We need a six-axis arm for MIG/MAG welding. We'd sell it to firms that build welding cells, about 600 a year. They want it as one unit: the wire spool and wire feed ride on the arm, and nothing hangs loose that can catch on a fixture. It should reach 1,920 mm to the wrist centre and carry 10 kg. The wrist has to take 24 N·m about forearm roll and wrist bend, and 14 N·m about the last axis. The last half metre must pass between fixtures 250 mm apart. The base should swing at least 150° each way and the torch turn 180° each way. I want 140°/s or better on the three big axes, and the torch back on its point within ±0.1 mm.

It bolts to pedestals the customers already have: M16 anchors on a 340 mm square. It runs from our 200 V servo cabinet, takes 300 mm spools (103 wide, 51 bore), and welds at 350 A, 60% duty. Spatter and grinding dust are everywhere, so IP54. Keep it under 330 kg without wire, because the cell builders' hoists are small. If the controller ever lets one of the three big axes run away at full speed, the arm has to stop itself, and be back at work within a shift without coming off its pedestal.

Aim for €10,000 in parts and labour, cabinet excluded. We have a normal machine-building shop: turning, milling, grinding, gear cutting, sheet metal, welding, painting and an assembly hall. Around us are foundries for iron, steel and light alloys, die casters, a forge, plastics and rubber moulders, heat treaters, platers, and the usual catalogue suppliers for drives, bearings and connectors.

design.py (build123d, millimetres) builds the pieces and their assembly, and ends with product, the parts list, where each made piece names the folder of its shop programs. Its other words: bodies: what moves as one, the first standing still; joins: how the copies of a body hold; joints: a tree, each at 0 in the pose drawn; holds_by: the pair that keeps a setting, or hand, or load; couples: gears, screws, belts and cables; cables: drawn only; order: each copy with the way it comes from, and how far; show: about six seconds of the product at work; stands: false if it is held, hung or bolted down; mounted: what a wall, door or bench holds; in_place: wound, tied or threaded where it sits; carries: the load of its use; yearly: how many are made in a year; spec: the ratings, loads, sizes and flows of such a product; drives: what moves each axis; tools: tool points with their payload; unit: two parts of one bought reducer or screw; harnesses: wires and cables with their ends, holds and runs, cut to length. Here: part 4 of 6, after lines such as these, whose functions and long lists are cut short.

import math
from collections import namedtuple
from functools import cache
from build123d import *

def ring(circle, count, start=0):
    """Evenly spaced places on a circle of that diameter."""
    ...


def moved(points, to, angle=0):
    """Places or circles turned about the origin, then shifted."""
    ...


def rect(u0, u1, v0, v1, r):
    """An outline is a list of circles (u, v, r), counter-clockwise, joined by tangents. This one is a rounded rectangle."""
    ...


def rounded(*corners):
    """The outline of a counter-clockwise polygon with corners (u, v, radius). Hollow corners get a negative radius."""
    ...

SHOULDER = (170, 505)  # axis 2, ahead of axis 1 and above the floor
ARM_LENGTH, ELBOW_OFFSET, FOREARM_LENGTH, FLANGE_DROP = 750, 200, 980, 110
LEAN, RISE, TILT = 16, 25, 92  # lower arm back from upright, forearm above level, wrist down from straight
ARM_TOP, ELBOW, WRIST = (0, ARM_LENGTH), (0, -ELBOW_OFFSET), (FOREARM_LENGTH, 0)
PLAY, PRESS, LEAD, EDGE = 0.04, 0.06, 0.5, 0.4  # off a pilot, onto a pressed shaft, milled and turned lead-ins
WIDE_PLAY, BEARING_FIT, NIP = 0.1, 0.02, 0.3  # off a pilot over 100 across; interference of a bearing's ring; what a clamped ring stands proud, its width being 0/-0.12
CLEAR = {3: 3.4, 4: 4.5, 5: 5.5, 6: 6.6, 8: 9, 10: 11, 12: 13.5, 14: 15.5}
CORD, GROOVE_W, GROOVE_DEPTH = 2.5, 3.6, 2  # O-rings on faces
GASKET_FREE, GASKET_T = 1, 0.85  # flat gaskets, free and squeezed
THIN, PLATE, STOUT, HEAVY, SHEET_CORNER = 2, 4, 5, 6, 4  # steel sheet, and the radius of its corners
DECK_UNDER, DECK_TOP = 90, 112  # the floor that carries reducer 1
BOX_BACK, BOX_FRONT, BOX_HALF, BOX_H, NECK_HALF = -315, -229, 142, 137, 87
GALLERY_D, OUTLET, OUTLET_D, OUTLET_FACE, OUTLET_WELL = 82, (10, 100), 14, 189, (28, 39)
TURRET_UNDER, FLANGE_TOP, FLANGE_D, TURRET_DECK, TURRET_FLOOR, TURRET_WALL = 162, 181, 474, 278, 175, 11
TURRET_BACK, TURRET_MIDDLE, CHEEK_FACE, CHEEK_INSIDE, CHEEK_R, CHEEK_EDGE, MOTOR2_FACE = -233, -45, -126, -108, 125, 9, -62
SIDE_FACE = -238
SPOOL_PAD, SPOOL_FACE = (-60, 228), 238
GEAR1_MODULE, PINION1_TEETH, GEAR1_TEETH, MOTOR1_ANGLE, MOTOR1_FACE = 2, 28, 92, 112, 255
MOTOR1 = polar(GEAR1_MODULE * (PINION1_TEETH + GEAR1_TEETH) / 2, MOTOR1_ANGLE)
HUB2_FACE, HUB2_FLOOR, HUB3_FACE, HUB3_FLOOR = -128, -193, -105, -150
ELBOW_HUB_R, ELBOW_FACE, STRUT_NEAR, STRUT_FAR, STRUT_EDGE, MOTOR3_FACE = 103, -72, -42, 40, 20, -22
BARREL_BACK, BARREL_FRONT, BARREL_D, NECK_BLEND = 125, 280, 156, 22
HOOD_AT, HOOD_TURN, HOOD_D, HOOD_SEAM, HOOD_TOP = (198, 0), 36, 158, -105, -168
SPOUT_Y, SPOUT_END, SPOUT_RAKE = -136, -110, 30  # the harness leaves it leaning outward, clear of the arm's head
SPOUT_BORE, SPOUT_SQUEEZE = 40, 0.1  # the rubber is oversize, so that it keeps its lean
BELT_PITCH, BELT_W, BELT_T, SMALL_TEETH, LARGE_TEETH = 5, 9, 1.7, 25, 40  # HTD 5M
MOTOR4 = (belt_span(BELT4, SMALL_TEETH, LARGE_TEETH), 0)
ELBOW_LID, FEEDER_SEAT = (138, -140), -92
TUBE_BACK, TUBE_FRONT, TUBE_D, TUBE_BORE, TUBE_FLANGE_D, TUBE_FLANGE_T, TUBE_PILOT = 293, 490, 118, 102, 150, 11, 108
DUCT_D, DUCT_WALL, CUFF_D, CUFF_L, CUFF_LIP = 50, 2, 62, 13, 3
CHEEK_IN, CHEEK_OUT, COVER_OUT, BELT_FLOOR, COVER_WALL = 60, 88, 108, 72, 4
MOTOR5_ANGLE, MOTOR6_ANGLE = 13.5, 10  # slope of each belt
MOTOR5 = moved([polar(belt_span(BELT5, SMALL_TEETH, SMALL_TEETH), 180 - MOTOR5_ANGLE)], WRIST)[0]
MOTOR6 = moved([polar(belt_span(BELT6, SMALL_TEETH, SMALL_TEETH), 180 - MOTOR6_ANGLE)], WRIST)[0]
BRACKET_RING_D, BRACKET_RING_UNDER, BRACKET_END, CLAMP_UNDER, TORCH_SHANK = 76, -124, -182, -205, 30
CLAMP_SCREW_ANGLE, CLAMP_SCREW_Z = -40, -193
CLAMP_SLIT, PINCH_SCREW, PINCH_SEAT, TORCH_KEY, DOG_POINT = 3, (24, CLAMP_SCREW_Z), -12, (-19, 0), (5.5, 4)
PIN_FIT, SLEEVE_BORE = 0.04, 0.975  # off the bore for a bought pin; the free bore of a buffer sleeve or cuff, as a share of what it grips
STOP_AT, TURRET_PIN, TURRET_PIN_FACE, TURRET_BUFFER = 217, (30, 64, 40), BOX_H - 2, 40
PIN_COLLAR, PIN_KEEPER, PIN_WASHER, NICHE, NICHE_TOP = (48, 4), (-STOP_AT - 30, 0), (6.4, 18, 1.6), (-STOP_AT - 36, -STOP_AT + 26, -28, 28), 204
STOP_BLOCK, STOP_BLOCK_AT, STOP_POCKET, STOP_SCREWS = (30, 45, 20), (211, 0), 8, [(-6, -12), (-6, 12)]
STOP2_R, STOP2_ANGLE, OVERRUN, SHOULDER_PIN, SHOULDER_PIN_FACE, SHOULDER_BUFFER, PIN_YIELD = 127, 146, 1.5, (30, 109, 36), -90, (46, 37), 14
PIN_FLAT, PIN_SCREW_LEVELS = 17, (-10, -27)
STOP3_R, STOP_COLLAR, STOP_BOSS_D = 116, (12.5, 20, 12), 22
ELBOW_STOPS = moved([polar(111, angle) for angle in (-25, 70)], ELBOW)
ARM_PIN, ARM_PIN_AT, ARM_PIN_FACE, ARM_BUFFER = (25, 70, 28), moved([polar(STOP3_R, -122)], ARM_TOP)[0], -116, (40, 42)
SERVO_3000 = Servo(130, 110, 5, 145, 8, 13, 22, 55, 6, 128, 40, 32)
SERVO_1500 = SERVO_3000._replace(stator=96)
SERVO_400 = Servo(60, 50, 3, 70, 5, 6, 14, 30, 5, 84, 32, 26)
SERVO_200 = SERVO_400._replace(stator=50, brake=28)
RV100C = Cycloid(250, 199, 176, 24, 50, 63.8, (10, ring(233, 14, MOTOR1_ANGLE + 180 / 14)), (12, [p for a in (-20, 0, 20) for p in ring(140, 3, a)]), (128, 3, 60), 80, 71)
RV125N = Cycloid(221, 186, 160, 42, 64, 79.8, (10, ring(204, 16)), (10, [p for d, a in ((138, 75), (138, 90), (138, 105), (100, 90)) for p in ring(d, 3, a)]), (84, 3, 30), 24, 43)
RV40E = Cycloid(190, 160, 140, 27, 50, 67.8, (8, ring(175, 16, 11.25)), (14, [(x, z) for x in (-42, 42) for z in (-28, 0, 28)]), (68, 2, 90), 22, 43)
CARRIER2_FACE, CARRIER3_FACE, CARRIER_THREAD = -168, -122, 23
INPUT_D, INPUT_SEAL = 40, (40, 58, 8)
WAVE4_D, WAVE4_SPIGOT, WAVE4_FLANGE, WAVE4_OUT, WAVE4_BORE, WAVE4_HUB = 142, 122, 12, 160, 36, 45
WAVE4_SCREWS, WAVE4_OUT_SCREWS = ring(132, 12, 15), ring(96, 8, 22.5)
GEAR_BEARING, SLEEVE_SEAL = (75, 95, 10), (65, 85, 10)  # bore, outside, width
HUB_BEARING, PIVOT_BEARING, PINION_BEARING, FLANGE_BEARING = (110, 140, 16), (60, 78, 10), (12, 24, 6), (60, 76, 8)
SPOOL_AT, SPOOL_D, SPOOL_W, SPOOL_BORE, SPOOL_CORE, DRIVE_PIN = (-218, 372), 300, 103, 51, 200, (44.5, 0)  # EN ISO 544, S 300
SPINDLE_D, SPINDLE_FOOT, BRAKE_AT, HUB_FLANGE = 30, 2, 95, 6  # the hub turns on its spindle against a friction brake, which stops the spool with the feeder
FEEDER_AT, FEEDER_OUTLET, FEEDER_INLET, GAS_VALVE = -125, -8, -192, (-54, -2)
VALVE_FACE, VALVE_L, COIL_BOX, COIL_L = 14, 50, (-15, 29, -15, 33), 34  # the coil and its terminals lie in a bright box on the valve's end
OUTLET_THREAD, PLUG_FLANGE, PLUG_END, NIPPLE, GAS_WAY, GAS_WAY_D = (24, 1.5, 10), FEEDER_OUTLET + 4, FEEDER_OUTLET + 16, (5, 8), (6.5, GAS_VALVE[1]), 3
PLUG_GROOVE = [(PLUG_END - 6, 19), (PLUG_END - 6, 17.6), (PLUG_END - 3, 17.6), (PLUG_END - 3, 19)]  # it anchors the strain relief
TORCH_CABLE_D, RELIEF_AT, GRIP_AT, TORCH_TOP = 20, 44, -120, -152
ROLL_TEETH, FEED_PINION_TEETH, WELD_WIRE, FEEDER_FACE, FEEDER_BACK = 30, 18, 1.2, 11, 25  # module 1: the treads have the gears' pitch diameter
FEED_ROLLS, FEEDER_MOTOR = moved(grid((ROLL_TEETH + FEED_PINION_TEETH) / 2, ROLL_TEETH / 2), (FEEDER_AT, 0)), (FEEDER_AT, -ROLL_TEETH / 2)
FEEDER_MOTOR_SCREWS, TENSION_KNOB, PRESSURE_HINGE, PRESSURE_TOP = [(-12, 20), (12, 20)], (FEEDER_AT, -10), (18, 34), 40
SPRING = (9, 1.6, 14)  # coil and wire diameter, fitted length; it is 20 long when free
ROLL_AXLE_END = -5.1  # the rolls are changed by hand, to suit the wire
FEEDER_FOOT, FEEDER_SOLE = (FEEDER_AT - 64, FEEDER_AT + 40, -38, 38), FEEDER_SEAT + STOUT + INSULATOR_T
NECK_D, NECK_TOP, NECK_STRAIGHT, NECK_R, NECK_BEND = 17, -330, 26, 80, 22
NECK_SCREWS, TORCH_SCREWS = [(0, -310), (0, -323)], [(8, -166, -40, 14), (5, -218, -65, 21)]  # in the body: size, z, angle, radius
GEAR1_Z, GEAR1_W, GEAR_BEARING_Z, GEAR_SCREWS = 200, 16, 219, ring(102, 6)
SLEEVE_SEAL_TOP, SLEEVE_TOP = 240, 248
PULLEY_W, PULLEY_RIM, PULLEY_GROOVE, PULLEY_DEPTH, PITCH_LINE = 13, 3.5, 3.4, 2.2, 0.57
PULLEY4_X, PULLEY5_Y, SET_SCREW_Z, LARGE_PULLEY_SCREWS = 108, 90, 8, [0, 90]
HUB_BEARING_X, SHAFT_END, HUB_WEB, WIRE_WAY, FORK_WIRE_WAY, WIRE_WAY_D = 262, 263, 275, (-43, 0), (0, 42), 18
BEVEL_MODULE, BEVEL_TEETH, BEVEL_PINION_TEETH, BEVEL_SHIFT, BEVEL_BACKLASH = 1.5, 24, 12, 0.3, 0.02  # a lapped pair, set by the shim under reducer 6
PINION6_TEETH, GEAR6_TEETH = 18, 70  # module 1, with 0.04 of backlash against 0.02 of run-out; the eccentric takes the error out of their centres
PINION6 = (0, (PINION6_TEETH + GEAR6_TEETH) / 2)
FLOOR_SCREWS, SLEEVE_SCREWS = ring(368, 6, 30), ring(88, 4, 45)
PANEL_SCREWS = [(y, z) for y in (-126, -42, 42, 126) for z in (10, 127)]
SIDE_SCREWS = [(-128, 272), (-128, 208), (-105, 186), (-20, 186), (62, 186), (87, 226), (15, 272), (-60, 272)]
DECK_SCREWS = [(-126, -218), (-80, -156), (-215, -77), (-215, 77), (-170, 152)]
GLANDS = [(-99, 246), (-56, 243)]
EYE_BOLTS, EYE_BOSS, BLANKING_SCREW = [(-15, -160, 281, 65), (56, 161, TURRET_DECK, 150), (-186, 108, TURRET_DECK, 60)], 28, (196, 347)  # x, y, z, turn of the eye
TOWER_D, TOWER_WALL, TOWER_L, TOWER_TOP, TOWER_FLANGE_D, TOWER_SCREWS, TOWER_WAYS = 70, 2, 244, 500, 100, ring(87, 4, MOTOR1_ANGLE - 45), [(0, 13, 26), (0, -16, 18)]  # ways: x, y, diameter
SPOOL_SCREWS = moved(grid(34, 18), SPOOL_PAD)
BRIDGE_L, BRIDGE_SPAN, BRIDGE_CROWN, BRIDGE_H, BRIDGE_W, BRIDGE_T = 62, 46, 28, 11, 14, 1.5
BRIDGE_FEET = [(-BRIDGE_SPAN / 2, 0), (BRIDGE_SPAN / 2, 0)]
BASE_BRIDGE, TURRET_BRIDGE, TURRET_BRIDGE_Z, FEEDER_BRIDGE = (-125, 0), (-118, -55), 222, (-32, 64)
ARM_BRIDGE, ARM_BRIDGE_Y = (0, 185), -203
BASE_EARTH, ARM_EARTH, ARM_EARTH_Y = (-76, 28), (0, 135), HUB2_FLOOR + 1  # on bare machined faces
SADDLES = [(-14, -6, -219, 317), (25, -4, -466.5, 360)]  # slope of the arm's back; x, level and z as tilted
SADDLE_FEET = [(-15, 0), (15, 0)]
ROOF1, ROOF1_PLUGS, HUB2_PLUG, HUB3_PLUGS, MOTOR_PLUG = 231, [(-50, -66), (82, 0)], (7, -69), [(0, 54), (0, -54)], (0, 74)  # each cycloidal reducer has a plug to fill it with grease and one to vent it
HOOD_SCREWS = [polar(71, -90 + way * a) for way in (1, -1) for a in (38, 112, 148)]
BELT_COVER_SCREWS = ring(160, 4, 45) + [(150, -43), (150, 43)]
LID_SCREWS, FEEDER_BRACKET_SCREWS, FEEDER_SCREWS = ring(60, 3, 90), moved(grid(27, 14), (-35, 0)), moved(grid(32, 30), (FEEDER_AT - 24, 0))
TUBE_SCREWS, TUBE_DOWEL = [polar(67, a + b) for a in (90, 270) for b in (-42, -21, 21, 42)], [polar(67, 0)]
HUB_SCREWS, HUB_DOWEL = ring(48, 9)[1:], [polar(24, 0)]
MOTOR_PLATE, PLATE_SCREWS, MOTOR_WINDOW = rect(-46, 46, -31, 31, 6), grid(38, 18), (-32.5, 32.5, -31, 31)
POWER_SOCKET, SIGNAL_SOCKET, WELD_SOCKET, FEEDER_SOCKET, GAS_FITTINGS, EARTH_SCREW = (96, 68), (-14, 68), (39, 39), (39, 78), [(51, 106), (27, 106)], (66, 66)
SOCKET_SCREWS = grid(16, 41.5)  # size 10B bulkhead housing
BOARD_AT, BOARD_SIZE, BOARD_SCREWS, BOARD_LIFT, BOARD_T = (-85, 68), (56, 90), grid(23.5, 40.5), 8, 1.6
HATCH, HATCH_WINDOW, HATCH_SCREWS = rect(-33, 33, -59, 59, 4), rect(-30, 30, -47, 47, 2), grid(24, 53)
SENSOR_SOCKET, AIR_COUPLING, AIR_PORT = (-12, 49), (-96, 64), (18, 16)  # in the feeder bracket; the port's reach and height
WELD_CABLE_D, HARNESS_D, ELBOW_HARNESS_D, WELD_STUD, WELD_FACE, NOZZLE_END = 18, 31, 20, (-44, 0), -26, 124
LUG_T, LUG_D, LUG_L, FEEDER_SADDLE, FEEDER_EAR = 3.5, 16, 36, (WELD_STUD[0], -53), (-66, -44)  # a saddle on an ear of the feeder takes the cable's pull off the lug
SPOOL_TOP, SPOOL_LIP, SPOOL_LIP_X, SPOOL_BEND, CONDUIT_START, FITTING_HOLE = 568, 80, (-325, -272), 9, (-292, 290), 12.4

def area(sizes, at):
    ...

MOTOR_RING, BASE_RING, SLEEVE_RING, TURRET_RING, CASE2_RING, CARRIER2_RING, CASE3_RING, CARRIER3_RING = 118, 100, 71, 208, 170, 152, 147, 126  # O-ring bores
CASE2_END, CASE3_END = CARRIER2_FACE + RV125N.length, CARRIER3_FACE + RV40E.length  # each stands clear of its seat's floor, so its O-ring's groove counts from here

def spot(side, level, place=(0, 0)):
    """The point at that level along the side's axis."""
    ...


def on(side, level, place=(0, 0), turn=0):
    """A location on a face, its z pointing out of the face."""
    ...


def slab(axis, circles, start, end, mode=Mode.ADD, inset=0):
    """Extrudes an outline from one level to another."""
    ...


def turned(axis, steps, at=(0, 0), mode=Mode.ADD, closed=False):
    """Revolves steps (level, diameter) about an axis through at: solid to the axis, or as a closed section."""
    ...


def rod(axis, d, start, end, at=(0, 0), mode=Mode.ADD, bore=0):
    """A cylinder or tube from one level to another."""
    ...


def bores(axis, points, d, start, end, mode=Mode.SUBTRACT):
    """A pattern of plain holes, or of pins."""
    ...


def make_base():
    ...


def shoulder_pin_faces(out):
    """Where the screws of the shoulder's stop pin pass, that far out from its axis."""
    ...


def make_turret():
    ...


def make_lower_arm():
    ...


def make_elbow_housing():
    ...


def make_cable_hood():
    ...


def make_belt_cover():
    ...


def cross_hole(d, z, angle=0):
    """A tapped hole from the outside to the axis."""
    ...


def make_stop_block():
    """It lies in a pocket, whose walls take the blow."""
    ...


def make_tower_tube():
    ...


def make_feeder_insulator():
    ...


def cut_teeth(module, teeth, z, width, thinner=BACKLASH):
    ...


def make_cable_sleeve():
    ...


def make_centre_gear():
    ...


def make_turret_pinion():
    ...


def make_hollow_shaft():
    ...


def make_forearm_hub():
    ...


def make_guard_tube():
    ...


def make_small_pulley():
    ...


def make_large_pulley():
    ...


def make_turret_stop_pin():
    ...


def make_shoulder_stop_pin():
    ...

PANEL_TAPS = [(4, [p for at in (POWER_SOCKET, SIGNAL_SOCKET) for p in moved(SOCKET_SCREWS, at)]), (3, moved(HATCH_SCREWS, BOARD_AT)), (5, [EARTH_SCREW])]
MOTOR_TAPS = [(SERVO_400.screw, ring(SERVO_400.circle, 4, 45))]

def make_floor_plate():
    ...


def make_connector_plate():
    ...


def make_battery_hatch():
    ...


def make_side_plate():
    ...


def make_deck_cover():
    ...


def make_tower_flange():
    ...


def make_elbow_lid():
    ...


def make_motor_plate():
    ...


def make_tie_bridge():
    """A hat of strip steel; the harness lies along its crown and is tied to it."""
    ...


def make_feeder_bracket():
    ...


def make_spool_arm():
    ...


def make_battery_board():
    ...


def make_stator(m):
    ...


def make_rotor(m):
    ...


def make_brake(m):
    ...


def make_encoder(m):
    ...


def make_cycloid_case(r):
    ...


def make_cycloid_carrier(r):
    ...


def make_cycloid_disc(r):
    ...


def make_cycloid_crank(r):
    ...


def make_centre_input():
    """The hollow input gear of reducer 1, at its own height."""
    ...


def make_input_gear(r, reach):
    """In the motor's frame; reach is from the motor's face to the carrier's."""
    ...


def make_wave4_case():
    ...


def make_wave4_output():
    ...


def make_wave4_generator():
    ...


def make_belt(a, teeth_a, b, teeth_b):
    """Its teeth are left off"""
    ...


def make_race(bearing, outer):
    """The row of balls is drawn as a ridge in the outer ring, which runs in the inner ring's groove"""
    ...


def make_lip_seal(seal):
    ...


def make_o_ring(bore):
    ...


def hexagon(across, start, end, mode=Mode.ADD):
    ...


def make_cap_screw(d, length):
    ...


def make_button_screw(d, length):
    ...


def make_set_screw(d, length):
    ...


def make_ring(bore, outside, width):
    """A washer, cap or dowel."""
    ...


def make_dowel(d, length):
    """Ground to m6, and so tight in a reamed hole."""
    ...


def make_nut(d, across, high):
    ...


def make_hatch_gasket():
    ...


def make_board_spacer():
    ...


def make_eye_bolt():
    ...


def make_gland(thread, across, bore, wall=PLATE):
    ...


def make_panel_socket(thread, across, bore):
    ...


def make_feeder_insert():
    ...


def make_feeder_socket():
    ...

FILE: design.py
def make_sensor_socket():
    with BuildPart() as socket:
        rod("Z", 8, -STOUT - 5, 10)
        hexagon(11, 0, 3)
    return socket.part


def make_air_coupling():
    """The hose is pushed into its elbow; the user's plug, for blowing out the torch, opens its valve from below."""
    reach, high = AIR_PORT
    with BuildPart() as coupling:
        turned("Z", [(-26, 10), (-STOUT - 7, 10), (-STOUT - 7, 12), (0, 12), (0, 14), (high + 7, 14)])
        hexagon(17, 0, 5)
        rod("X", 12, 0, reach, (0, high))
        rod("X", 4, 0, reach, (0, high), Mode.SUBTRACT)
        rod("Z", 5, -26, high + 3, mode=Mode.SUBTRACT)
    return coupling.part


def make_duct_cuff():
    """Its lip covers the duct's sawn edge. It is drawn free: duct and seat squeeze its wall by 12%."""
    lip, bore, outside = DUCT_D - 3 * DUCT_WALL, DUCT_D * SLEEVE_BORE, CUFF_D + 0.4
    with BuildPart() as cuff:
        turned("Z", [(0, lip), (0, CUFF_D - 1), (CUFF_LIP, outside), (CUFF_L, outside), (CUFF_L, bore), (CUFF_LIP, bore), (CUFF_LIP, lip)], closed=True)
    return cuff.part


def make_welding_lug():
    with BuildPart() as lug:
        slab("Z", rect(-10, 10, -11, 20, 4), 0, LUG_T)
        rod("Y", LUG_D, 15, LUG_L, (0, LUG_D / 2 - 0.5))
        rod("Z", 8.4, 0, LUG_T, mode=Mode.SUBTRACT)
    return lug.part


def make_gland_nut(thread, wall=PLATE):
    with BuildPart() as nut:
        hexagon(thread + 4, -wall - 5, -wall)
        rod("Z", thread, -wall - 5, -wall, mode=Mode.SUBTRACT)
    return nut.part


def make_grommet(hole, wall, bore, rake=0):
    with BuildPart() as grommet:
        turned("Z", [(3, hole + 3), (0, hole + 5), (0, hole), (-wall, hole), (-wall, hole + 3), (-wall - 2, hole)])
        with Locations((0, 0, -wall / 2)):
            Cylinder(bore / 2, wall + hole, rotation=(-rake, 0, 0), mode=Mode.SUBTRACT)
    return grommet.part


def make_tower_grommet():
    with BuildPart() as grommet:
        turned("Z", [(-16, TOWER_D - 2 * TOWER_WALL), (0, TOWER_D - 2 * TOWER_WALL), (0, TOWER_D + 2), (4, TOWER_D)])
        for *place, d in TOWER_WAYS:
            rod("Z", d, -16, 4, place, Mode.SUBTRACT)
    return grommet.part


def make_wire_bush():
    with BuildPart() as bush:
        turned("Z", [(0, 15), (0, WIRE_WAY_D), (-36, WIRE_WAY_D), (-36, 15), (-26, 12), (-10, 12)], closed=True)
    return bush.part


def make_saddle():
    r = WELD_CABLE_D / 2
    with BuildPart() as saddle:
        slab("Z", rect(-22, 22, -7, 7, 4), 0, 1.5)
        slab("Y", [(0, -10, r + 1.5), (0, r + 1, r + 1.5)], -7, 7)
        slab("Y", [(0, -10, r), (0, r + 1, r)], -7, 7, Mode.SUBTRACT)
        split(bisect_by=Plane.XY)
        bores("Z", SADDLE_FEET, CLEAR[5], 0, 1.5)
    return saddle.part


def make_socket_housing():
    """Its one locking lever stands out on +x, and is drawn open and in one with it"""
    with BuildPart() as housing:
        for y in (-37.7, 36.5):
            slab("Y", [(0, 14, 6), (31, 24, 5)], y, y + 1.2)
        rod("Y", 9, -36.5, 36.5, (31, 24))
        slab("Z", rect(-21.5, 21.5, -46.5, 46.5, 4), 0, 4)
        slab("Z", rect(-20, 20, -36.5, 36.5, 5), 4, 28)
        slab("Z", rect(-17, 17, -32, 32, 2), 0, 28, Mode.SUBTRACT)
        bores("Z", SOCKET_SCREWS, CLEAR[4], 0, 4)
    return housing.part


def make_socket_insert():
    with BuildPart() as insert:
        slab("Z", rect(-17, 17, -32, 32, 2), -PLATE - 2, 22)
    return insert.part


# ---- Bought: welding equipment

def make_spool():
    with BuildPart() as spool:
        turned("Z", [(0, SPOOL_BORE), (0, SPOOL_D), (5, SPOOL_D), (5, SPOOL_CORE), (SPOOL_W - 5, SPOOL_CORE), (SPOOL_W - 5, SPOOL_D), (SPOOL_W, SPOOL_D), (SPOOL_W, SPOOL_BORE)], closed=True)
        rod("Z", 11, 0, SPOOL_W, DRIVE_PIN, Mode.SUBTRACT)
    return spool.part


def make_spool_spindle():
    with BuildPart() as spindle:
        turned("Z", [(0, 60), (SPINDLE_FOOT, 60), (SPINDLE_FOOT, SPINDLE_D - WIDE_PLAY), (BRAKE_AT, SPINDLE_D - WIDE_PLAY), (BRAKE_AT, SPINDLE_D + 5), (BRAKE_AT + 14, SPINDLE_D + 5)])
        rod("Z", 12, 0, 24, mode=Mode.SUBTRACT)
    return spindle.part


def make_spool_hub():
    neck, end = HUB_FLANGE + SPOOL_W, HUB_FLANGE + SPOOL_W + 14
    with BuildPart() as hub:
        turned("Z", [(SPINDLE_FOOT, 110), (HUB_FLANGE, 110), (HUB_FLANGE, SPOOL_BORE - 0.5), (neck, SPOOL_BORE - 0.5), (neck, 44), (end, 44)])
        turned("Z", [(0, SPINDLE_D), (BRAKE_AT, SPINDLE_D), (BRAKE_AT, SPINDLE_D + 6), (end, SPINDLE_D + 6)], mode=Mode.SUBTRACT)
        turned("Z", [(HUB_FLANGE, 10), (HUB_FLANGE + 13, 10), (HUB_FLANGE + 15, 7)], DRIVE_PIN)
    return hub.part


def roll_axles(places):
    for place in places:
        turned("Y", [(ROLL_AXLE_END, 10 - PLAY), (FEEDER_FACE - 0.9, 10 - PLAY), (FEEDER_FACE - 0.9, 14), (FEEDER_FACE, 14)], place)
    bores("Y", places, 5, ROLL_AXLE_END, ROLL_AXLE_END + 10)


def make_roll_cap():
    with BuildPart() as cap:
        turned("Z", [(-8, 5), (0, 5), (0, 14), (7, 12)])
    return cap.part


def make_feeder_body():
    """The drive plate with the lower rolls' axles and three wire guides, in the elbow's frame: the wire runs along axis 4, through both nips."""
    x, foot = FEEDER_AT, FEEDER_SOLE
    with BuildPart() as body:
        slab("Z", rect(*FEEDER_FOOT, 6), foot, foot + 10)
        slab("Y", rounded((x - 38, foot + 2, 2), (x + 24, foot + 2, 2), (x + 54, -40, 12), (x + 54, PRESSURE_TOP, 8), (x - 54, PRESSURE_TOP, 8), (x - 54, -40, 12)), FEEDER_FACE, FEEDER_BACK)
        slab("Y", rect(x - 40, x + 40, 5, 50, 2), FEEDER_FACE, FEEDER_BACK, Mode.SUBTRACT)
        rod("X", 6, x - 48, x + 48, PRESSURE_HINGE, Mode.SUBTRACT)
        roll_axles(FEED_ROLLS[:2])
        rod("X", 16, FEEDER_INLET, x - 42)
        slab("X", rect(-6, FEEDER_FACE + 2, -6, 6, 1), x - 52, x - 42)
        slab("X", rect(-16, 4, -38, 6, 2), x - 6, x + 6)
        slab("X", rect(-16, FEEDER_FACE + 2, -38, -28, 2), x - 6, x + 6)
        slab("X", rect(-14, 14, WELD_FACE, 14, 3), x + 42, FEEDER_OUTLET - 22)
        slab("X", rounded((-58, FEEDER_EAR[0] + 2, 2), (-44, FEEDER_EAR[0] + 2, 6), (-8, -22, 2), (-8, -8, 2), (-18, -8, 6), (-58, FEEDER_EAR[1] - 2, 2)), x + 45, x + 55)
        slab("Z", rect(*area((-38, 23, -8, 8), FEEDER_SADDLE), 3), *FEEDER_EAR)
        bores("Z", moved(SADDLE_FEET, FEEDER_SADDLE), 5, FEEDER_EAR[1], FEEDER_EAR[1] - 12)
        rod("X", OUTLET_THREAD[0], FEEDER_OUTLET - 22, FEEDER_OUTLET)
        rod("X", 2, FEEDER_INLET, FEEDER_OUTLET, mode=Mode.SUBTRACT)
        bores("Z", FEEDER_SCREWS, 6, foot, foot + 10)
        bores("Y", moved(FEEDER_MOTOR_SCREWS, FEEDER_MOTOR, 180), CLEAR[5], FEEDER_FACE, FEEDER_BACK)
        bores("Y", moved(FEEDER_MOTOR_SCREWS, FEEDER_MOTOR, 180), 9, FEEDER_FACE, FEEDER_FACE + 5)
        rod("Y", 12, FEEDER_FACE, FEEDER_BACK, FEEDER_MOTOR, Mode.SUBTRACT)
        rod("Z", 6, -8, 6, TENSION_KNOB, Mode.SUBTRACT)
        rod("Z", 8, WELD_FACE, -10, WELD_STUD, Mode.SUBTRACT)
        rod("Y", 10, 4.5, VALVE_FACE, GAS_VALVE, Mode.SUBTRACT)
        rod("X", GAS_WAY_D, GAS_VALVE[0], FEEDER_OUTLET, GAS_WAY, Mode.SUBTRACT)
        bores("X", [(0, 0), GAS_WAY], NIPPLE[0], FEEDER_OUTLET - NIPPLE[1] - 0.5, FEEDER_OUTLET)
    return body.part


def make_pressure_arm():
    """It hangs on its hinge pins and carries the upper rolls; the knob's spring presses it down on the wire."""
    x, top = FEEDER_AT, PRESSURE_TOP
    with BuildPart() as lever:
        slab("X", rounded((FEEDER_FACE, 7, 1), (FEEDER_BACK - 2, 7, 1), (FEEDER_BACK - 2, top, 4), (-17, top, 2), (-17, top - 7, 2), (FEEDER_FACE, top - 7, 0.5)), x - 39.9, x + 39.9)
        rod("X", 6 - PLAY, x - 47.5, x + 47.5, PRESSURE_HINGE)
        roll_axles(FEED_ROLLS[2:])
        rod("Z", 7, top - 7, top, TENSION_KNOB, Mode.SUBTRACT)
    return lever.part


@cache
def make_feed_roll():
    """A tread with a V-groove that holds the wire on its pitch circle, and a gear."""
    d, groove = ROLL_TEETH, WELD_WIRE / math.sqrt(2)
    with BuildPart() as roll:
        turned("Z", [(-5, 10), (-5, d - 0.2), (0.1 - groove, d - 0.2), (0, d - 2 * groove), (groove - 0.1, d - 0.2), (4.5, d - 0.2), (4.5, d + 2), (10, d + 2), (10, 10)], closed=True)
        cut_teeth(1, ROLL_TEETH, 4.5, 5.5)
    return roll.part


def pinion_seat(mode):
    """The end of the feeder motor's shaft, with four flats."""
    slab("Z", rect(-4, 4, -4, 4, 2), 5, 10, mode)


def make_feeder_rotor():
    with BuildPart() as rotor:
        turned("Z", [(10, 10 - PLAY), (FEEDER_BACK + 22, 10 - PLAY), (FEEDER_BACK + 22, 84), (FEEDER_BACK + 28, 84)])
        pinion_seat(Mode.ADD)
    return rotor.part


def make_feed_pinion():
    with BuildPart() as pinion:
        rod("Z", FEED_PINION_TEETH + 2, 5, 10)
        cut_teeth(1, FEED_PINION_TEETH, 5, 5)
        pinion_seat(Mode.SUBTRACT)
    return pinion.part


def make_tension_knob():
    with BuildPart() as knob:
        turned("Z", [(-6, 6), (PRESSURE_TOP + SPRING[2], 6), (PRESSURE_TOP + SPRING[2], 12), (48, 12), (48, 14), (74, 20), (76, 16)])
    return knob.part


def make_tension_spring():
    coil, wire, fitted = SPRING
    with BuildPart() as spring:
        path = Edge.make_helix((fitted - wire) / 5, fitted - wire, coil / 2, center=(0, 0, wire / 2))
        with BuildSketch(Plane(path @ 0, z_dir=path % 0)):
            Circle(wire / 2)
        sweep(path=path, is_frenet=True)
    return spring.part


def make_feeder_motor_flange():
    """Like the sheath of the motor's shaft, it is of glass-filled polyamide, and parts the motor from the live drive plate."""
    with BuildPart() as flange:
        rod("Z", 60, 0, 12, bore=20)
        bores("Z", FEEDER_MOTOR_SCREWS, 5, 0, 8)
    return flange.part


def make_feeder_motor():
    with BuildPart() as motor:
        turned("Z", [(4, 20), (12, 20), (12, 100), (44, 100), (50, 90), (50, 44), (63, 44)])
        turned("Z", [(4, 10), (21.9, 10), (21.9, 86), (28.1, 86)], mode=Mode.SUBTRACT)
    return motor.part


def make_gas_valve():
    with BuildPart() as valve:
        slab("Z", rect(-14, 14, -12, 12, 3), 0, VALVE_L)
        slab("Z", rect(*COIL_BOX, 3), VALVE_L, VALVE_L + COIL_L)
        rod("Z", 10, -6, 0)
        rod("Z", GAS_WAY_D + 1, -6, 15, mode=Mode.SUBTRACT)  # it is drawn open, without its plunger
        rod("Y", GAS_WAY_D, 0, 12, (0, 12), Mode.SUBTRACT)
    return valve.part


def make_torch_plug():
    with BuildPart() as plug:
        turned("X", [(FEEDER_OUTLET, 22), (PLUG_FLANGE, 22), (PLUG_FLANGE, 19), *PLUG_GROOVE, (PLUG_END, 19)])
        bores("X", [(0, 0), GAS_WAY], NIPPLE[0] - PLAY, FEEDER_OUTLET - NIPPLE[1], FEEDER_OUTLET, Mode.ADD)
        for place, d in (((0, 0), 2), (GAS_WAY, GAS_WAY_D)):
            rod("X", d, FEEDER_OUTLET - NIPPLE[1], PLUG_END, place, Mode.SUBTRACT)
    return plug.part


def make_torch_plug_nut():
    d, _, long = OUTLET_THREAD
    with BuildPart() as nut:
        hexagon(30, FEEDER_OUTLET - long + 2, PLUG_FLANGE + 3)
        turned("Z", [(FEEDER_OUTLET - long, d), (PLUG_FLANGE, d), (PLUG_FLANGE, 19.2), (PLUG_END, 19.2)], mode=Mode.SUBTRACT)
    return nut.part


def make_strain_relief():
    """It is moulded on the plug and grips the cable ahead of the crimp; the sensor's lead leaves by its window."""
    with BuildPart() as relief:
        turned("X", [(PLUG_END - 8, 19), (PLUG_END - 8, 32), (RELIEF_AT - 6, 32), (RELIEF_AT + 8, 27), (RELIEF_AT + 8, TORCH_CABLE_D + 3), (RELIEF_AT + 4, TORCH_CABLE_D),
                     (RELIEF_AT - 4, TORCH_CABLE_D), (RELIEF_AT - 7, 24), (PLUG_END, 24), (PLUG_END, 19), *PLUG_GROOVE[::-1]], closed=True)
        slab("Y", [(PLUG_END + 5, 0, 5), (RELIEF_AT - 10, 0, 5)], 0, 20, Mode.SUBTRACT)
    return relief.part


def torch_part(*steps, bore=6):
    with BuildPart() as part:
        turned("Z", [(steps[0][0], bore), *steps, (steps[-1][0], bore)], closed=True)
    return part.part


def make_cable_grip():
    """It grips the cable ahead of its terminal; the sensor's lead leaves by a window in its far side."""
    with BuildPart() as sleeve:
        add(torch_part((GRIP_AT + 6, 29.5), (-138, 29.5), (-140, 26), (TORCH_TOP, 25), bore=TORCH_CABLE_D))
        slab("Y", [(0, TORCH_TOP + 7, 5), (0, GRIP_AT - 10, 5)], 0, 20, Mode.SUBTRACT)
    return sleeve.part


def make_torch_body():
    with BuildPart() as body:
        add(torch_part((TORCH_TOP, 28), (-176, 28), (-178, 20), (-209, 20), (-209, 42), (-226, 42)))
        for d, z, angle, _ in TORCH_SCREWS:
            cross_hole(d, z, angle)
    return body.part


def make_torch_bush():
    """Glass-epoxy, bonded on the body; its collar has a notch for the key pin."""
    with BuildPart() as bush:
        add(torch_part((BRACKET_END + 2, TORCH_SHANK - PLAY), (CLAMP_UNDER, TORCH_SHANK - PLAY), (CLAMP_UNDER, 43), (-209, 43), bore=20))
        slab("Z", [(*TORCH_KEY, 1.51), (-25, 0, 1.51)], CLAMP_UNDER - 2.5, CLAMP_UNDER, Mode.SUBTRACT)
        with Locations(Rot(0, 0, CLAMP_SCREW_ANGLE) * on("+X", TORCH_SHANK / 2, (0, CLAMP_SCREW_Z))):
            Cylinder(DOG_POINT[0] / 2 + 0.25, 5, mode=Mode.SUBTRACT)
    return bush.part


def make_collision_sensor():
    with BuildPart() as sensor:
        slab("Z", rect(-22, 22, -22, 22, 13), -266, -226)
        rod("Y", 10, 20, 27, (0, -244))
        rod("Z", 6, -266, -226, mode=Mode.SUBTRACT)
    return sensor.part


def make_sensor_boot():
    return torch_part((-266, 42), (-280, 42), (-283, 35), (-287, 40), (-291, 33), (-295, 37), (-299, 30), (-304, 30))


def make_neck_holder():
    with BuildPart() as holder:
        slab("Z", rect(-14, 14, -24, 14, 4), NECK_TOP, -304)
        bores("Y", NECK_SCREWS, 5, -24, -12)
        rod("Z", 6, NECK_TOP, -304, mode=Mode.SUBTRACT)
    return holder.part


def make_torch_neck():
    with BuildPart() as neck:
        with BuildLine(Plane.XZ):
            straight = Line((0, NECK_TOP), (0, NECK_TOP - NECK_STRAIGHT))
            bend = JernArc(straight @ 1, straight % 1, NECK_R, -NECK_BEND)
            Line(bend @ 1, bend @ 1 + (bend % 1) * 30)
        with BuildSketch(Plane.XY.offset(NECK_TOP)):
            Circle(NECK_D / 2)
            Circle(3, mode=Mode.SUBTRACT)
        sweep()
    return neck.part


def make_neck_collar():
    return torch_part((30, 18), (42, 18))


def make_nozzle_insulator():
    return torch_part((42, 20), (55, 20))


def make_contact_tip():
    """Its holder lets the gas out into the nozzle through six holes"""
    with BuildPart() as tip:
        add(torch_part((55, 12), (84, 12), (84, 8), (116, 8), (121, 4), bore=1.3))
        rod("Z", 6, 55, 80, mode=Mode.SUBTRACT)
        for angle in range(0, 360, 60):
            cross_hole(2, 76, angle)
    return tip.part


def make_gas_nozzle():
    return torch_part((55, 20), (108, 20), (NOZZLE_END, 18), bore=15)


# ---- Where the links and units lie

SIDES = (("-Y", -1), ("+Y", 1))
floor = Location()
arm = Pos(spot("Y", 0, SHOULDER)) * Rot(0, -LEAN, 0)
fore = arm * Pos(0, 0, ARM_LENGTH) * Rot(0, LEAN - RISE, 0) * Pos(0, 0, ELBOW_OFFSET)
wrist = fore * Pos(FOREARM_LENGTH, 0, 0) * Rot(0, TILT - 90, 0)
panel = BOX_BACK - PLATE
hatch = on("+X", panel - GASKET_T - PLATE, BOARD_AT)
axis4 = fore * on("+X", 0)
near, far = (fore * on(side, 0, WRIST) for side, way in SIDES)
reducer1, reducer2, reducer3 = on("+Z", DECK_TOP), arm * on("+Y", CARRIER2_FACE, turn=180), arm * on("+Y", CARRIER3_FACE, ARM_TOP)
cases = [near * Rot(0, 0, -MOTOR5_ANGLE), far * Rot(0, 0, MOTOR6_ANGLE)]  # the belts pass between their screws
shoulder_pin = on("-Y", SHOULDER_PIN_FACE, SHOULDER, STOP2_ANGLE) * Pos(STOP2_R, 0, 0)
centre_gear = Rot(0, 0, MOTOR1_ANGLE)
motor1, motor2, motor3 = on("-Z", MOTOR1_FACE, MOTOR1, 180 - MOTOR1_ANGLE), on("-Y", MOTOR2_FACE, SHOULDER, 90), fore * on("-Y", MOTOR3_FACE, ELBOW, -90)
motor4, motor5, motor6 = fore * on("-X", BARREL_BACK, MOTOR4), fore * on("-Y", -BELT_FLOOR, MOTOR5, 90), fore * on("+Y", BELT_FLOOR, MOTOR6, 90)
pulleys = [motor4 * Pos(0, 0, BARREL_BACK - PULLEY4_X - PULLEY_RIM), *[motor * Pos(0, 0, PULLEY5_Y - BELT_FLOOR - PULLEY_RIM) for motor in (motor5, motor6)], *[side * on("-Z", PULLEY5_Y + PULLEY_W) for side in (near, far)]]
motor_plates = [motor4, motor5 * Rot(0, 0, 90), motor6 * Rot(0, 0, 90)]
in_groove = Pos(0, 0, CORD / 2 - GROOVE_DEPTH)
large_pulley = axis4 * Pos(0, 0, PULLEY4_X - PULLEY_W)

pinion = wrist * on("+Z", 0, PINION6, 180 / PINION6_TEETH)
bevel = wrist * on("+Y", 0, turn=180 / BEVEL_TEETH * (1 + BEVEL_PINION_TEETH / PINION6_TEETH))
hood = fore * Pos(spot("Y", 0, HOOD_AT)) * Rot(0, HOOD_TURN, 0)
spout = hood * on("-Z", SPOUT_END, (0, SPOUT_Y))
lid = fore * on("+Y", STRUT_FAR + 2 + THIN, ELBOW_LID)
spool = on("+Y", SPOOL_FACE + HEAVY, SPOOL_AT)
bridges = [on("-Z", DECK_UNDER, BASE_BRIDGE), on("+Z", TURRET_BRIDGE_Z, TURRET_BRIDGE, -90), arm * on("-Y", ARM_BRIDGE_Y, ARM_BRIDGE, 90), fore * on("+Z", FEEDER_SEAT + STOUT, FEEDER_BRIDGE)]
saddles = [*[arm * Rot(-slope, 0, 0) * on("-Y", y, (x, z)) for slope, x, y, z in SADDLES], fore * on("+Z", FEEDER_EAR[1], FEEDER_SADDLE)]
earths = [on("+X", BOX_BACK, EARTH_SCREW), on("-Z", DECK_UNDER, BASE_EARTH), arm * on("-Y", ARM_EARTH_Y, ARM_EARTH)]
lug = fore * on("-Z", WELD_FACE, WELD_STUD)
sensor_socket, air_coupling = (fore * on("+Z", FEEDER_SEAT + STOUT, place) for place in (SENSOR_SOCKET, AIR_COUPLING))
feeder_rotor = fore * on("+Y", 0, FEEDER_MOTOR, 180 / FEED_PINION_TEETH)
rolls = [fore * on("+Y", 0, place, 180 / ROLL_TEETH * (place[1] > 0)) for place in FEED_ROLLS]
torch_screws = [wrist * Rot(0, 0, angle) * on("+X", radius, (0, z)) for _, z, angle, radius in TORCH_SCREWS]
nozzle = wrist * Pos(-NECK_R, 0, NECK_TOP - NECK_STRAIGHT) * Rot(0, NECK_BEND, 0) * on("-Z", 0, (NECK_R, 0))


def at(frame, side, level, points):
    return [frame * on(side, level, p) for p in points]


def both(level, points):
    """The same places on both sides of the forearm."""
    return [p for side, way in SIDES for p in at(fore, side, way * level, points)]


def placed(piece, places):
    return [place * piece for place in places]


if __name__ == "__main__":
    assembly = Compound(children=[
        floor * make_base(),  # Base-1
        on("-Z", 5) * make_floor_plate(),  # Floor plate-1
        *placed(make_button_screw(4, 8), at(floor, "-Z", 5 - THIN, FLOOR_SCREWS)),  # Floor plate screw
        on("+X", panel) * make_connector_plate(),  # Connector plate-1
        *placed(make_cap_screw(5, 12), at(floor, "-X", panel, PANEL_SCREWS)),  # Connector plate screw
        on("-X", panel, POWER_SOCKET) * make_socket_housing(),  # Power socket-1
        on("-X", panel, POWER_SOCKET) * make_socket_insert(),  # Power socket insert-1
        on("-X", panel, SIGNAL_SOCKET, 180) * make_socket_housing(),  # Signal socket-1
        on("-X", panel, SIGNAL_SOCKET) * make_socket_insert(),  # Signal socket insert-1
        *placed(make_cap_screw(4, 8), at(floor, "-X", panel - 4, PANEL_TAPS[0][1])),  # Socket screw
        on("-X", panel, WELD_SOCKET) * make_panel_socket(32, 36, 13),  # Welding socket-1
        on("-X", panel, WELD_SOCKET) * make_gland_nut(32),  # Welding socket nut-1
        on("-X", panel, FEEDER_SOCKET) * make_feeder_socket(),  # Feeder socket-1
        on("-X", panel, FEEDER_SOCKET) * make_feeder_insert(),  # Feeder socket insert-1
        on("-X", panel, FEEDER_SOCKET) * make_gland_nut(20),  # Feeder socket nut-1
        *placed(make_gland(12, 17, 6), at(floor, "-X", panel, GAS_FITTINGS)),  # Gas fitting
        *placed(make_gland_nut(12), at(floor, "-X", panel, GAS_FITTINGS)),  # Gas fitting nut
        *placed(make_cap_screw(5, 10), [earth * Pos(0, 0, 1) for earth in earths]),  # Earth screw
        on("-X", panel, EARTH_SCREW) * make_nut(5, 8, 4.7),  # Earth nut-1
        *placed(make_ring(5.3, 10, 1), earths),  # Earth washer
        hatch * make_battery_hatch(),  # Battery hatch-1
        hatch * Pos(0, 0, PLATE) * make_hatch_gasket(),  # Hatch gasket-1
        *placed(make_cap_screw(3, 8), at(hatch, "-Z", 0, HATCH_SCREWS)),  # Hatch screw
        *placed(make_board_spacer(), at(hatch, "+Z", PLATE, BOARD_SCREWS)),  # Board spacer
        hatch * Pos(0, 0, PLATE + BOARD_LIFT) * make_battery_board(),  # Battery board-1
        *placed(make_cap_screw(3, 6), at(hatch, "+Z", PLATE + BOARD_LIFT + BOARD_T, BOARD_SCREWS)),  # Board screw
        floor * make_cable_sleeve(),  # Cable sleeve-1
        *placed(make_cap_screw(5, 16), at(floor, "-Z", DECK_UNDER - 6, SLEEVE_SCREWS)),  # Sleeve screw
        on("+Z", TURRET_PIN_FACE, (-STOP_AT, 0)) * make_turret_stop_pin(),  # Turret stop pin-1
        on("+Z", TURRET_PIN_FACE, (-STOP_AT, 0)) * make_ring(SLEEVE_BORE * TURRET_PIN[0], TURRET_BUFFER, TURRET_PIN[1] - TURRET_PIN[2]),  # Turret buffer-1
        on("+Z", TURRET_PIN_FACE, PIN_KEEPER) * make_ring(*PIN_WASHER),  # Stop pin washer-1
        on("+Z", TURRET_PIN_FACE + PIN_WASHER[2], PIN_KEEPER) * make_cap_screw(6, 12),  # Stop pin screw-1
        on("+Y", OUTLET_FACE, OUTLET) * make_set_screw(16, 16),  # Outlet plug-1
        on("-Z", DECK_UNDER) * in_groove * make_o_ring(SLEEVE_RING),  # Sleeve ring-1
        *placed(make_tie_bridge(), bridges),  # Tie bridge
        *placed(make_button_screw(5, 8), [p for bridge in bridges for p in at(bridge, "+Z", BRIDGE_T, BRIDGE_FEET)]),  # Bridge screw
        on("+Z", DECK_TOP) * in_groove * make_o_ring(BASE_RING),  # Base ring-1
        reducer1 * make_cycloid_case(RV100C),  # Reducer 1 case-1
        reducer1 * make_cycloid_carrier(RV100C),  # Reducer 1 carrier-1
        *placed(make_cycloid_disc(RV100C), [reducer1 * Pos(0, 0, z) for z in (26, 6 + RV100C.length / 2)]),  # Reducer 1 disc
        *placed(make_cycloid_crank(RV100C), at(reducer1, "+Z", 0, ring(*RV100C.cranks))),  # Reducer 1 crank
        centre_gear * make_centre_input(),  # Reducer 1 input-1
        *placed(make_cap_screw(12, 40), at(floor, "-Z", DECK_UNDER, RV100C.carrier_screws[1])),  # Carrier 1 screw
        *placed(make_cap_screw(10, 40), at(floor, "-Z", DECK_TOP + RV100C.flange_from, RV100C.case_screws[1])),  # Case 1 screw
        centre_gear * Pos(0, 0, GEAR1_Z) * make_centre_gear(),  # Centre gear-1
        *placed(make_cap_screw(5, 16), at(centre_gear, "+Z", GEAR1_Z + 10, GEAR_SCREWS)),  # Centre gear screw
        on("+Z", GEAR_BEARING_Z) * make_race(GEAR_BEARING, False),  # Gear bearing inner-1
        on("+Z", GEAR_BEARING_Z) * make_race(GEAR_BEARING, True),  # Gear bearing outer-1
        on("-Z", SLEEVE_SEAL_TOP) * make_lip_seal(SLEEVE_SEAL),  # Sleeve seal-1
        on("-Z", TURRET_UNDER) * in_groove * make_o_ring(TURRET_RING),  # Turret ring-1
        floor * make_turret(),  # Turret-1
        Pos(*STOP_BLOCK_AT, TURRET_UNDER + STOP_POCKET) * make_stop_block(),  # Stop block-1
        *placed(make_button_screw(10, 30), at(floor, "-Z", TURRET_UNDER + STOP_POCKET - STOP_BLOCK[2], moved(STOP_SCREWS, STOP_BLOCK_AT))),  # Stop block screw
        on("+Z", MOTOR1_FACE) * make_tower_flange(),  # Tower flange-1
        on("+Z", TOWER_TOP - TOWER_L) * make_tower_tube(),  # Tower tube-1
        *placed(make_cap_screw(5, 12), at(floor, "+Z", MOTOR1_FACE + PLATE, TOWER_SCREWS)),  # Tower screw
        on("+Z", TOWER_TOP) * make_tower_grommet(),  # Tower grommet-1
        motor1 * make_stator(SERVO_3000),  # Motor 1 stator-1
        motor1 * Rot(0, 0, -180 / PINION1_TEETH) * make_rotor(SERVO_3000),  # Motor 1 rotor-1
        motor1 * make_brake(SERVO_3000),  # Motor 1 brake-1
        motor1 * make_encoder(SERVO_3000),  # Motor 1 encoder-1
        on("+Z", GEAR1_Z, MOTOR1, MOTOR1_ANGLE + 180 + 180 / PINION1_TEETH) * make_turret_pinion(),  # Turret pinion-1
        on("-Z", GEAR1_Z - 1, MOTOR1) * make_ring(9, 28, 3),  # Pinion washer-1
        on("-Z", GEAR1_Z - 4, MOTOR1) * make_button_screw(8, 20),  # Pinion screw-1
        motor2 * make_stator(SERVO_3000),  # Motor 2 stator-1
        motor2 * make_rotor(SERVO_3000),  # Motor 2 rotor-1
        motor2 * make_brake(SERVO_3000),  # Motor 2 brake-1
        motor2 * make_encoder(SERVO_3000),  # Motor 2 encoder-1
        on("+Y", CARRIER2_FACE, SHOULDER) * make_cycloid_case(RV125N),  # Reducer 2 case-1
        reducer2 * make_cycloid_carrier(RV125N),  # Reducer 2 carrier-1
        *placed(make_cycloid_disc(RV125N), [reducer2 * Pos(0, 0, z) for z in (26, 6 + RV125N.length / 2)]),  # Reducer 2 disc
        *placed(make_cycloid_crank(RV125N), at(reducer2, "+Z", 0, ring(*RV125N.cranks))),  # Reducer 2 crank
        motor2 * make_input_gear(RV125N, MOTOR2_FACE - CARRIER2_FACE),  # Reducer 2 input-1
        motor3 * make_stator(SERVO_1500),  # Motor 3 stator-1
        motor3 * make_rotor(SERVO_1500),  # Motor 3 rotor-1
        motor3 * make_brake(SERVO_1500),  # Motor 3 brake-1
        motor3 * make_encoder(SERVO_1500),  # Motor 3 encoder-1
        fore * on("+Y", CARRIER3_FACE, ELBOW) * make_cycloid_case(RV40E),  # Reducer 3 case-1
        reducer3 * make_cycloid_carrier(RV40E),  # Reducer 3 carrier-1
        *placed(make_cycloid_disc(RV40E), [reducer3 * Pos(0, 0, z) for z in (26, 6 + RV40E.length / 2)]),  # Reducer 3 disc
        *placed(make_cycloid_crank(RV40E), at(reducer3, "+Z", 0, ring(*RV40E.cranks))),  # Reducer 3 crank
        motor3 * make_input_gear(RV40E, MOTOR3_FACE - CARRIER3_FACE),  # Reducer 3 input-1
        *placed(make_cap_screw(8, 30), [motor * Pos(0, 0, SERVO_3000.shaft_l + 14) for motor in (motor2, motor3)]),  # Input gear screw
        *placed(make_lip_seal(INPUT_SEAL), [motor * Pos(0, 0, 7) for motor in (motor2, motor3)]),  # Input seal
        *placed(make_o_ring(MOTOR_RING), [motor * on("-Z", 0) * in_groove for motor in (motor1, motor2, motor3)]),  # Motor ring
        *placed(make_cap_screw(8, 25), [p for motor in (motor1, motor2, motor3) for p in at(motor, "-Z", -SERVO_3000.flange, ring(SERVO_3000.circle, 4, 45))]),  # Large motor screw
        on("-Y", CASE2_END, SHOULDER) * in_groove * make_o_ring(CASE2_RING),  # Case 2 ring-1
        *placed(make_cap_screw(10, 40), at(floor, "-Y", CARRIER2_FACE + RV125N.flange_from, moved(RV125N.case_screws[1], SHOULDER))),  # Case 2 screw
        shoulder_pin * make_shoulder_stop_pin(),  # Shoulder stop pin-1
        shoulder_pin * Pos(0, 0, SHOULDER_PIN_FACE - CHEEK_FACE) * make_ring(SLEEVE_BORE * SHOULDER_PIN[0], *SHOULDER_BUFFER),  # Shoulder buffer-1
        *placed(make_cap_screw(10, 45), shoulder_pin_faces(PIN_FLAT)),  # Shoulder pin screw
        on("-Y", SIDE_FACE) * make_side_plate(),  # Side plate-1
        *placed(make_button_screw(4, 12), at(floor, "-Y", SIDE_FACE - PLATE, SIDE_SCREWS)),  # Side plate screw
        on("-Y", SIDE_FACE - PLATE, GLANDS[0]) * make_gland(32, 39, HARNESS_D),  # Harness gland-1
        on("-Y", SIDE_FACE - PLATE, GLANDS[0]) * make_gland_nut(32),  # Harness gland nut-1
        on("-Y", SIDE_FACE - PLATE, GLANDS[1]) * make_gland(25, 29, WELD_CABLE_D),  # Welding gland-1
        on("-Y", SIDE_FACE - PLATE, GLANDS[1]) * make_gland_nut(25),  # Welding gland nut-1
        on("+Z", TURRET_DECK) * make_deck_cover(),  # Deck cover-1
        *placed(make_cap_screw(4, 8), at(floor, "+Z", TURRET_DECK + THIN, DECK_SCREWS)),  # Deck cover screw
        *placed(make_eye_bolt(), [on("+Z", z, (x, y), turn) for x, y, z, turn in EYE_BOLTS]),  # Eye bolt
        on("-Y", CHEEK_FACE + 1, BLANKING_SCREW) * make_cap_screw(12, 16),  # Blanking screw-1
        Pos(0, SPOOL_FACE, 0) * make_spool_arm(),  # Spool arm-1
        *placed(make_cap_screw(8, 20), at(floor, "+Y", SPOOL_FACE + HEAVY, SPOOL_SCREWS)),  # Spool arm screw
        spool * make_spool_spindle(),  # Spool spindle-1
        spool * make_spool_hub(),  # Spool hub-1
        on("-Y", SPOOL_FACE, SPOOL_AT) * make_cap_screw(12, 25),  # Spool hub screw-1
        spool * Pos(0, 0, HUB_FLANGE) * make_spool(),  # Wire spool-1
        spool * Pos(0, 0, HUB_FLANGE + SPOOL_W) * make_ring(44, 76, 14),  # Spool nut-1
        on("+Z", SPOOL_TOP, CONDUIT_START) * make_gland(12, 19, 4, HEAVY),  # Conduit fitting-1
        on("+Z", SPOOL_TOP, CONDUIT_START) * make_gland_nut(12, HEAVY),  # Conduit fitting nut-1
        arm * make_lower_arm(),  # Lower arm-1
        arm * on("+Y", CARRIER2_FACE) * in_groove * make_o_ring(CARRIER2_RING),  # Carrier 2 ring-1
        arm * on("+Y", CARRIER3_FACE, ARM_TOP) * in_groove * make_o_ring(CARRIER3_RING),  # Carrier 3 ring-1
        *placed(make_cap_screw(10, 45), at(arm, "-Y", HUB2_FLOOR, RV125N.carrier_screws[1])),  # Carrier 2 screw
        *placed(make_cap_screw(14, 45), at(arm, "-Y", HUB3_FLOOR, moved(RV40E.carrier_screws[1], ARM_TOP))),  # Carrier 3 screw
        *placed(make_set_screw(8, 10), [*at(floor, "+Z", ROOF1, ROOF1_PLUGS), on("+Y", MOTOR2_FACE, moved([MOTOR_PLUG], SHOULDER)[0]), arm * on("-Y", HUB2_FLOOR, HUB2_PLUG), *at(arm, "-Y", HUB3_FLOOR, moved(HUB3_PLUGS, ARM_TOP))]),  # Grease plug
        *placed(make_saddle(), saddles),  # Saddle
        *placed(make_cap_screw(5, 10), [p for saddle in saddles for p in at(saddle, "+Z", 1.5, SADDLE_FEET)]),  # Saddle screw
        arm * on("+Y", ARM_PIN_FACE - ARM_PIN[2], ARM_PIN_AT) * make_dowel(*ARM_PIN[:2]),  # Arm stop pin-1
        arm * on("+Y", ARM_PIN_FACE, ARM_PIN_AT) * make_ring(SLEEVE_BORE * ARM_PIN[0], *ARM_BUFFER),  # Arm buffer-1
        fore * make_elbow_housing(),  # Elbow housing-1
        fore * on("-Y", CASE3_END, ELBOW) * in_groove * make_o_ring(CASE3_RING),  # Case 3 ring-1
        *placed(make_cap_screw(8, 40), at(fore, "-Y", CARRIER3_FACE + RV40E.flange_from, moved(RV40E.case_screws[1], ELBOW))),  # Case 3 screw
        *placed(make_ring(*STOP_COLLAR), at(fore, "-Y", ELBOW_FACE, ELBOW_STOPS)),  # Stop collar
        *placed(make_cap_screw(12, 40), at(fore, "-Y", ELBOW_FACE - STOP_COLLAR[2], ELBOW_STOPS)),  # Stop screw
        hood * make_cable_hood(),  # Cable hood-1
        *placed(make_cap_screw(4, 20), at(hood, "-Y", HOOD_SEAM - 12, HOOD_SCREWS)),  # Hood screw
        spout * make_grommet(SPOUT_BORE + SPOUT_SQUEEZE, 8, ELBOW_HARNESS_D, SPOUT_RAKE),  # Spout grommet-1
        fore * on("-Y", STRUT_FAR + 2 + THIN, ELBOW_LID) * make_elbow_lid(),  # Elbow lid-1
        *placed(make_button_screw(4, 8), at(fore, "+Y", STRUT_FAR + 2 + THIN, moved(LID_SCREWS, ELBOW_LID))),  # Lid screw
        lid * make_grommet(40, THIN, 18),  # Lid grommet-1
        axis4 * make_wave4_case(),  # Reducer 4 case-1
        axis4 * make_wave4_output(),  # Reducer 4 output-1
        axis4 * make_wave4_generator(),  # Reducer 4 generator-1
        *placed(make_cap_screw(5, 20), at(fore, "-X", BARREL_BACK - WAVE4_FLANGE, WAVE4_SCREWS)),  # Reducer 4 screw
        axis4 * make_hollow_shaft(),  # Hollow shaft-1
        *placed(make_cap_screw(6, 16), at(fore, "+X", WAVE4_OUT + 8, WAVE4_OUT_SCREWS)),  # Hollow shaft screw
        *placed(make_dowel(5, 12), at(fore, "+X", SHAFT_END - 7, HUB_DOWEL) + at(fore, "+X", TUBE_BACK - 7, TUBE_DOWEL) + at(fore, "-X", TUBE_FRONT + 7, TUBE_DOWEL)),  # Forearm dowel
        axis4 * Pos(0, 0, HUB_BEARING_X) * make_race(HUB_BEARING, False),  # Hub bearing inner-1
        axis4 * Pos(0, 0, HUB_BEARING_X) * make_race(HUB_BEARING, True),  # Hub bearing outer-1
        axis4 * make_forearm_hub(),  # Forearm hub-1
        *placed(make_cap_screw(6, 25), at(fore, "+X", HUB_WEB, HUB_SCREWS)),  # Forearm hub screw
        motor4 * make_stator(SERVO_400),  # Motor 4 stator-1
        motor4 * make_rotor(SERVO_400),  # Motor 4 rotor-1
        motor4 * make_brake(SERVO_400),  # Motor 4 brake-1
        motor4 * make_encoder(SERVO_400),  # Motor 4 encoder-1
        motor5 * make_stator(SERVO_200),  # Motor 5 stator-1
        motor5 * make_rotor(SERVO_200),  # Motor 5 rotor-1
        motor5 * make_brake(SERVO_200),  # Motor 5 brake-1
        motor5 * make_encoder(SERVO_200),  # Motor 5 encoder-1
        motor6 * make_stator(SERVO_200),  # Motor 6 stator-1
        motor6 * make_rotor(SERVO_200),  # Motor 6 rotor-1
        motor6 * make_brake(SERVO_200),  # Motor 6 brake-1
        motor6 * make_encoder(SERVO_200),  # Motor 6 encoder-1
        *placed(make_motor_plate(), motor_plates),  # Motor plate
        *placed(make_cap_screw(5, 12), [p for motor in (motor4, motor5, motor6) for p in at(motor, "-Z", -SERVO_400.flange, MOTOR_TAPS[0][1])]),  # Small motor screw
        *placed(make_cap_screw(4, 12), [p for plate in motor_plates for p in at(plate, "+Z", HEAVY, PLATE_SCREWS)]),  # Motor plate screw
        *placed(make_small_pulley(), pulleys),  # Small pulley
        *placed(make_set_screw(4, 8), [wheel * on("+X", 17, (0, SET_SCREW_Z)) for wheel in pulleys]),  # Small pulley screw
        large_pulley * make_large_pulley(),  # Large pulley-1
        *placed(make_set_screw(4, 6), [large_pulley * Rot(0, 0, a) * on("+X", (WAVE4_HUB - PLAY) / 2 + 6, (0, SET_SCREW_Z)) for a in LARGE_PULLEY_SCREWS]),  # Large pulley screw
        axis4 * Pos(0, 0, PULLEY4_X - BELT_W - 0.25) * make_belt((0, 0), LARGE_TEETH, MOTOR4, SMALL_TEETH),  # Belt 4-1
        fore * on("-Y", -PULLEY5_Y - 0.25) * make_belt(MOTOR5, SMALL_TEETH, WRIST, SMALL_TEETH),  # Belt 5-1
        fore * on("-Y", PULLEY5_Y + BELT_W + 0.25) * make_belt(MOTOR6, SMALL_TEETH, WRIST, SMALL_TEETH),  # Belt 6-1
        fore * make_belt_cover(),  # Belt cover-1
        *placed(make_cap_screw(4, 20), at(fore, "-X", BARREL_BACK - 12, BELT_COVER_SCREWS)),  # Belt cover screw
        axis4 * make_guard_tube(),  # Guard tube-1
        fore * Pos(0, 0, FEEDER_SEAT) * make_feeder_bracket(),  # Feeder bracket-1
        *placed(make_cap_screw(6, 16), at(fore, "+Z", FEEDER_SEAT + STOUT, FEEDER_BRACKET_SCREWS)),  # Feeder bracket screw
        fore * Pos(0, 0, FEEDER_SEAT + STOUT) * make_feeder_insulator(),  # Feeder insulator-1
        fore * make_feeder_body(),  # Feeder body-1
        fore * make_pressure_arm(),  # Pressure arm-1
        *placed(make_feed_roll(), rolls),  # Feed roll
        *placed(make_roll_cap(), at(fore, "-Y", ROLL_AXLE_END, FEED_ROLLS)),  # Roll cap
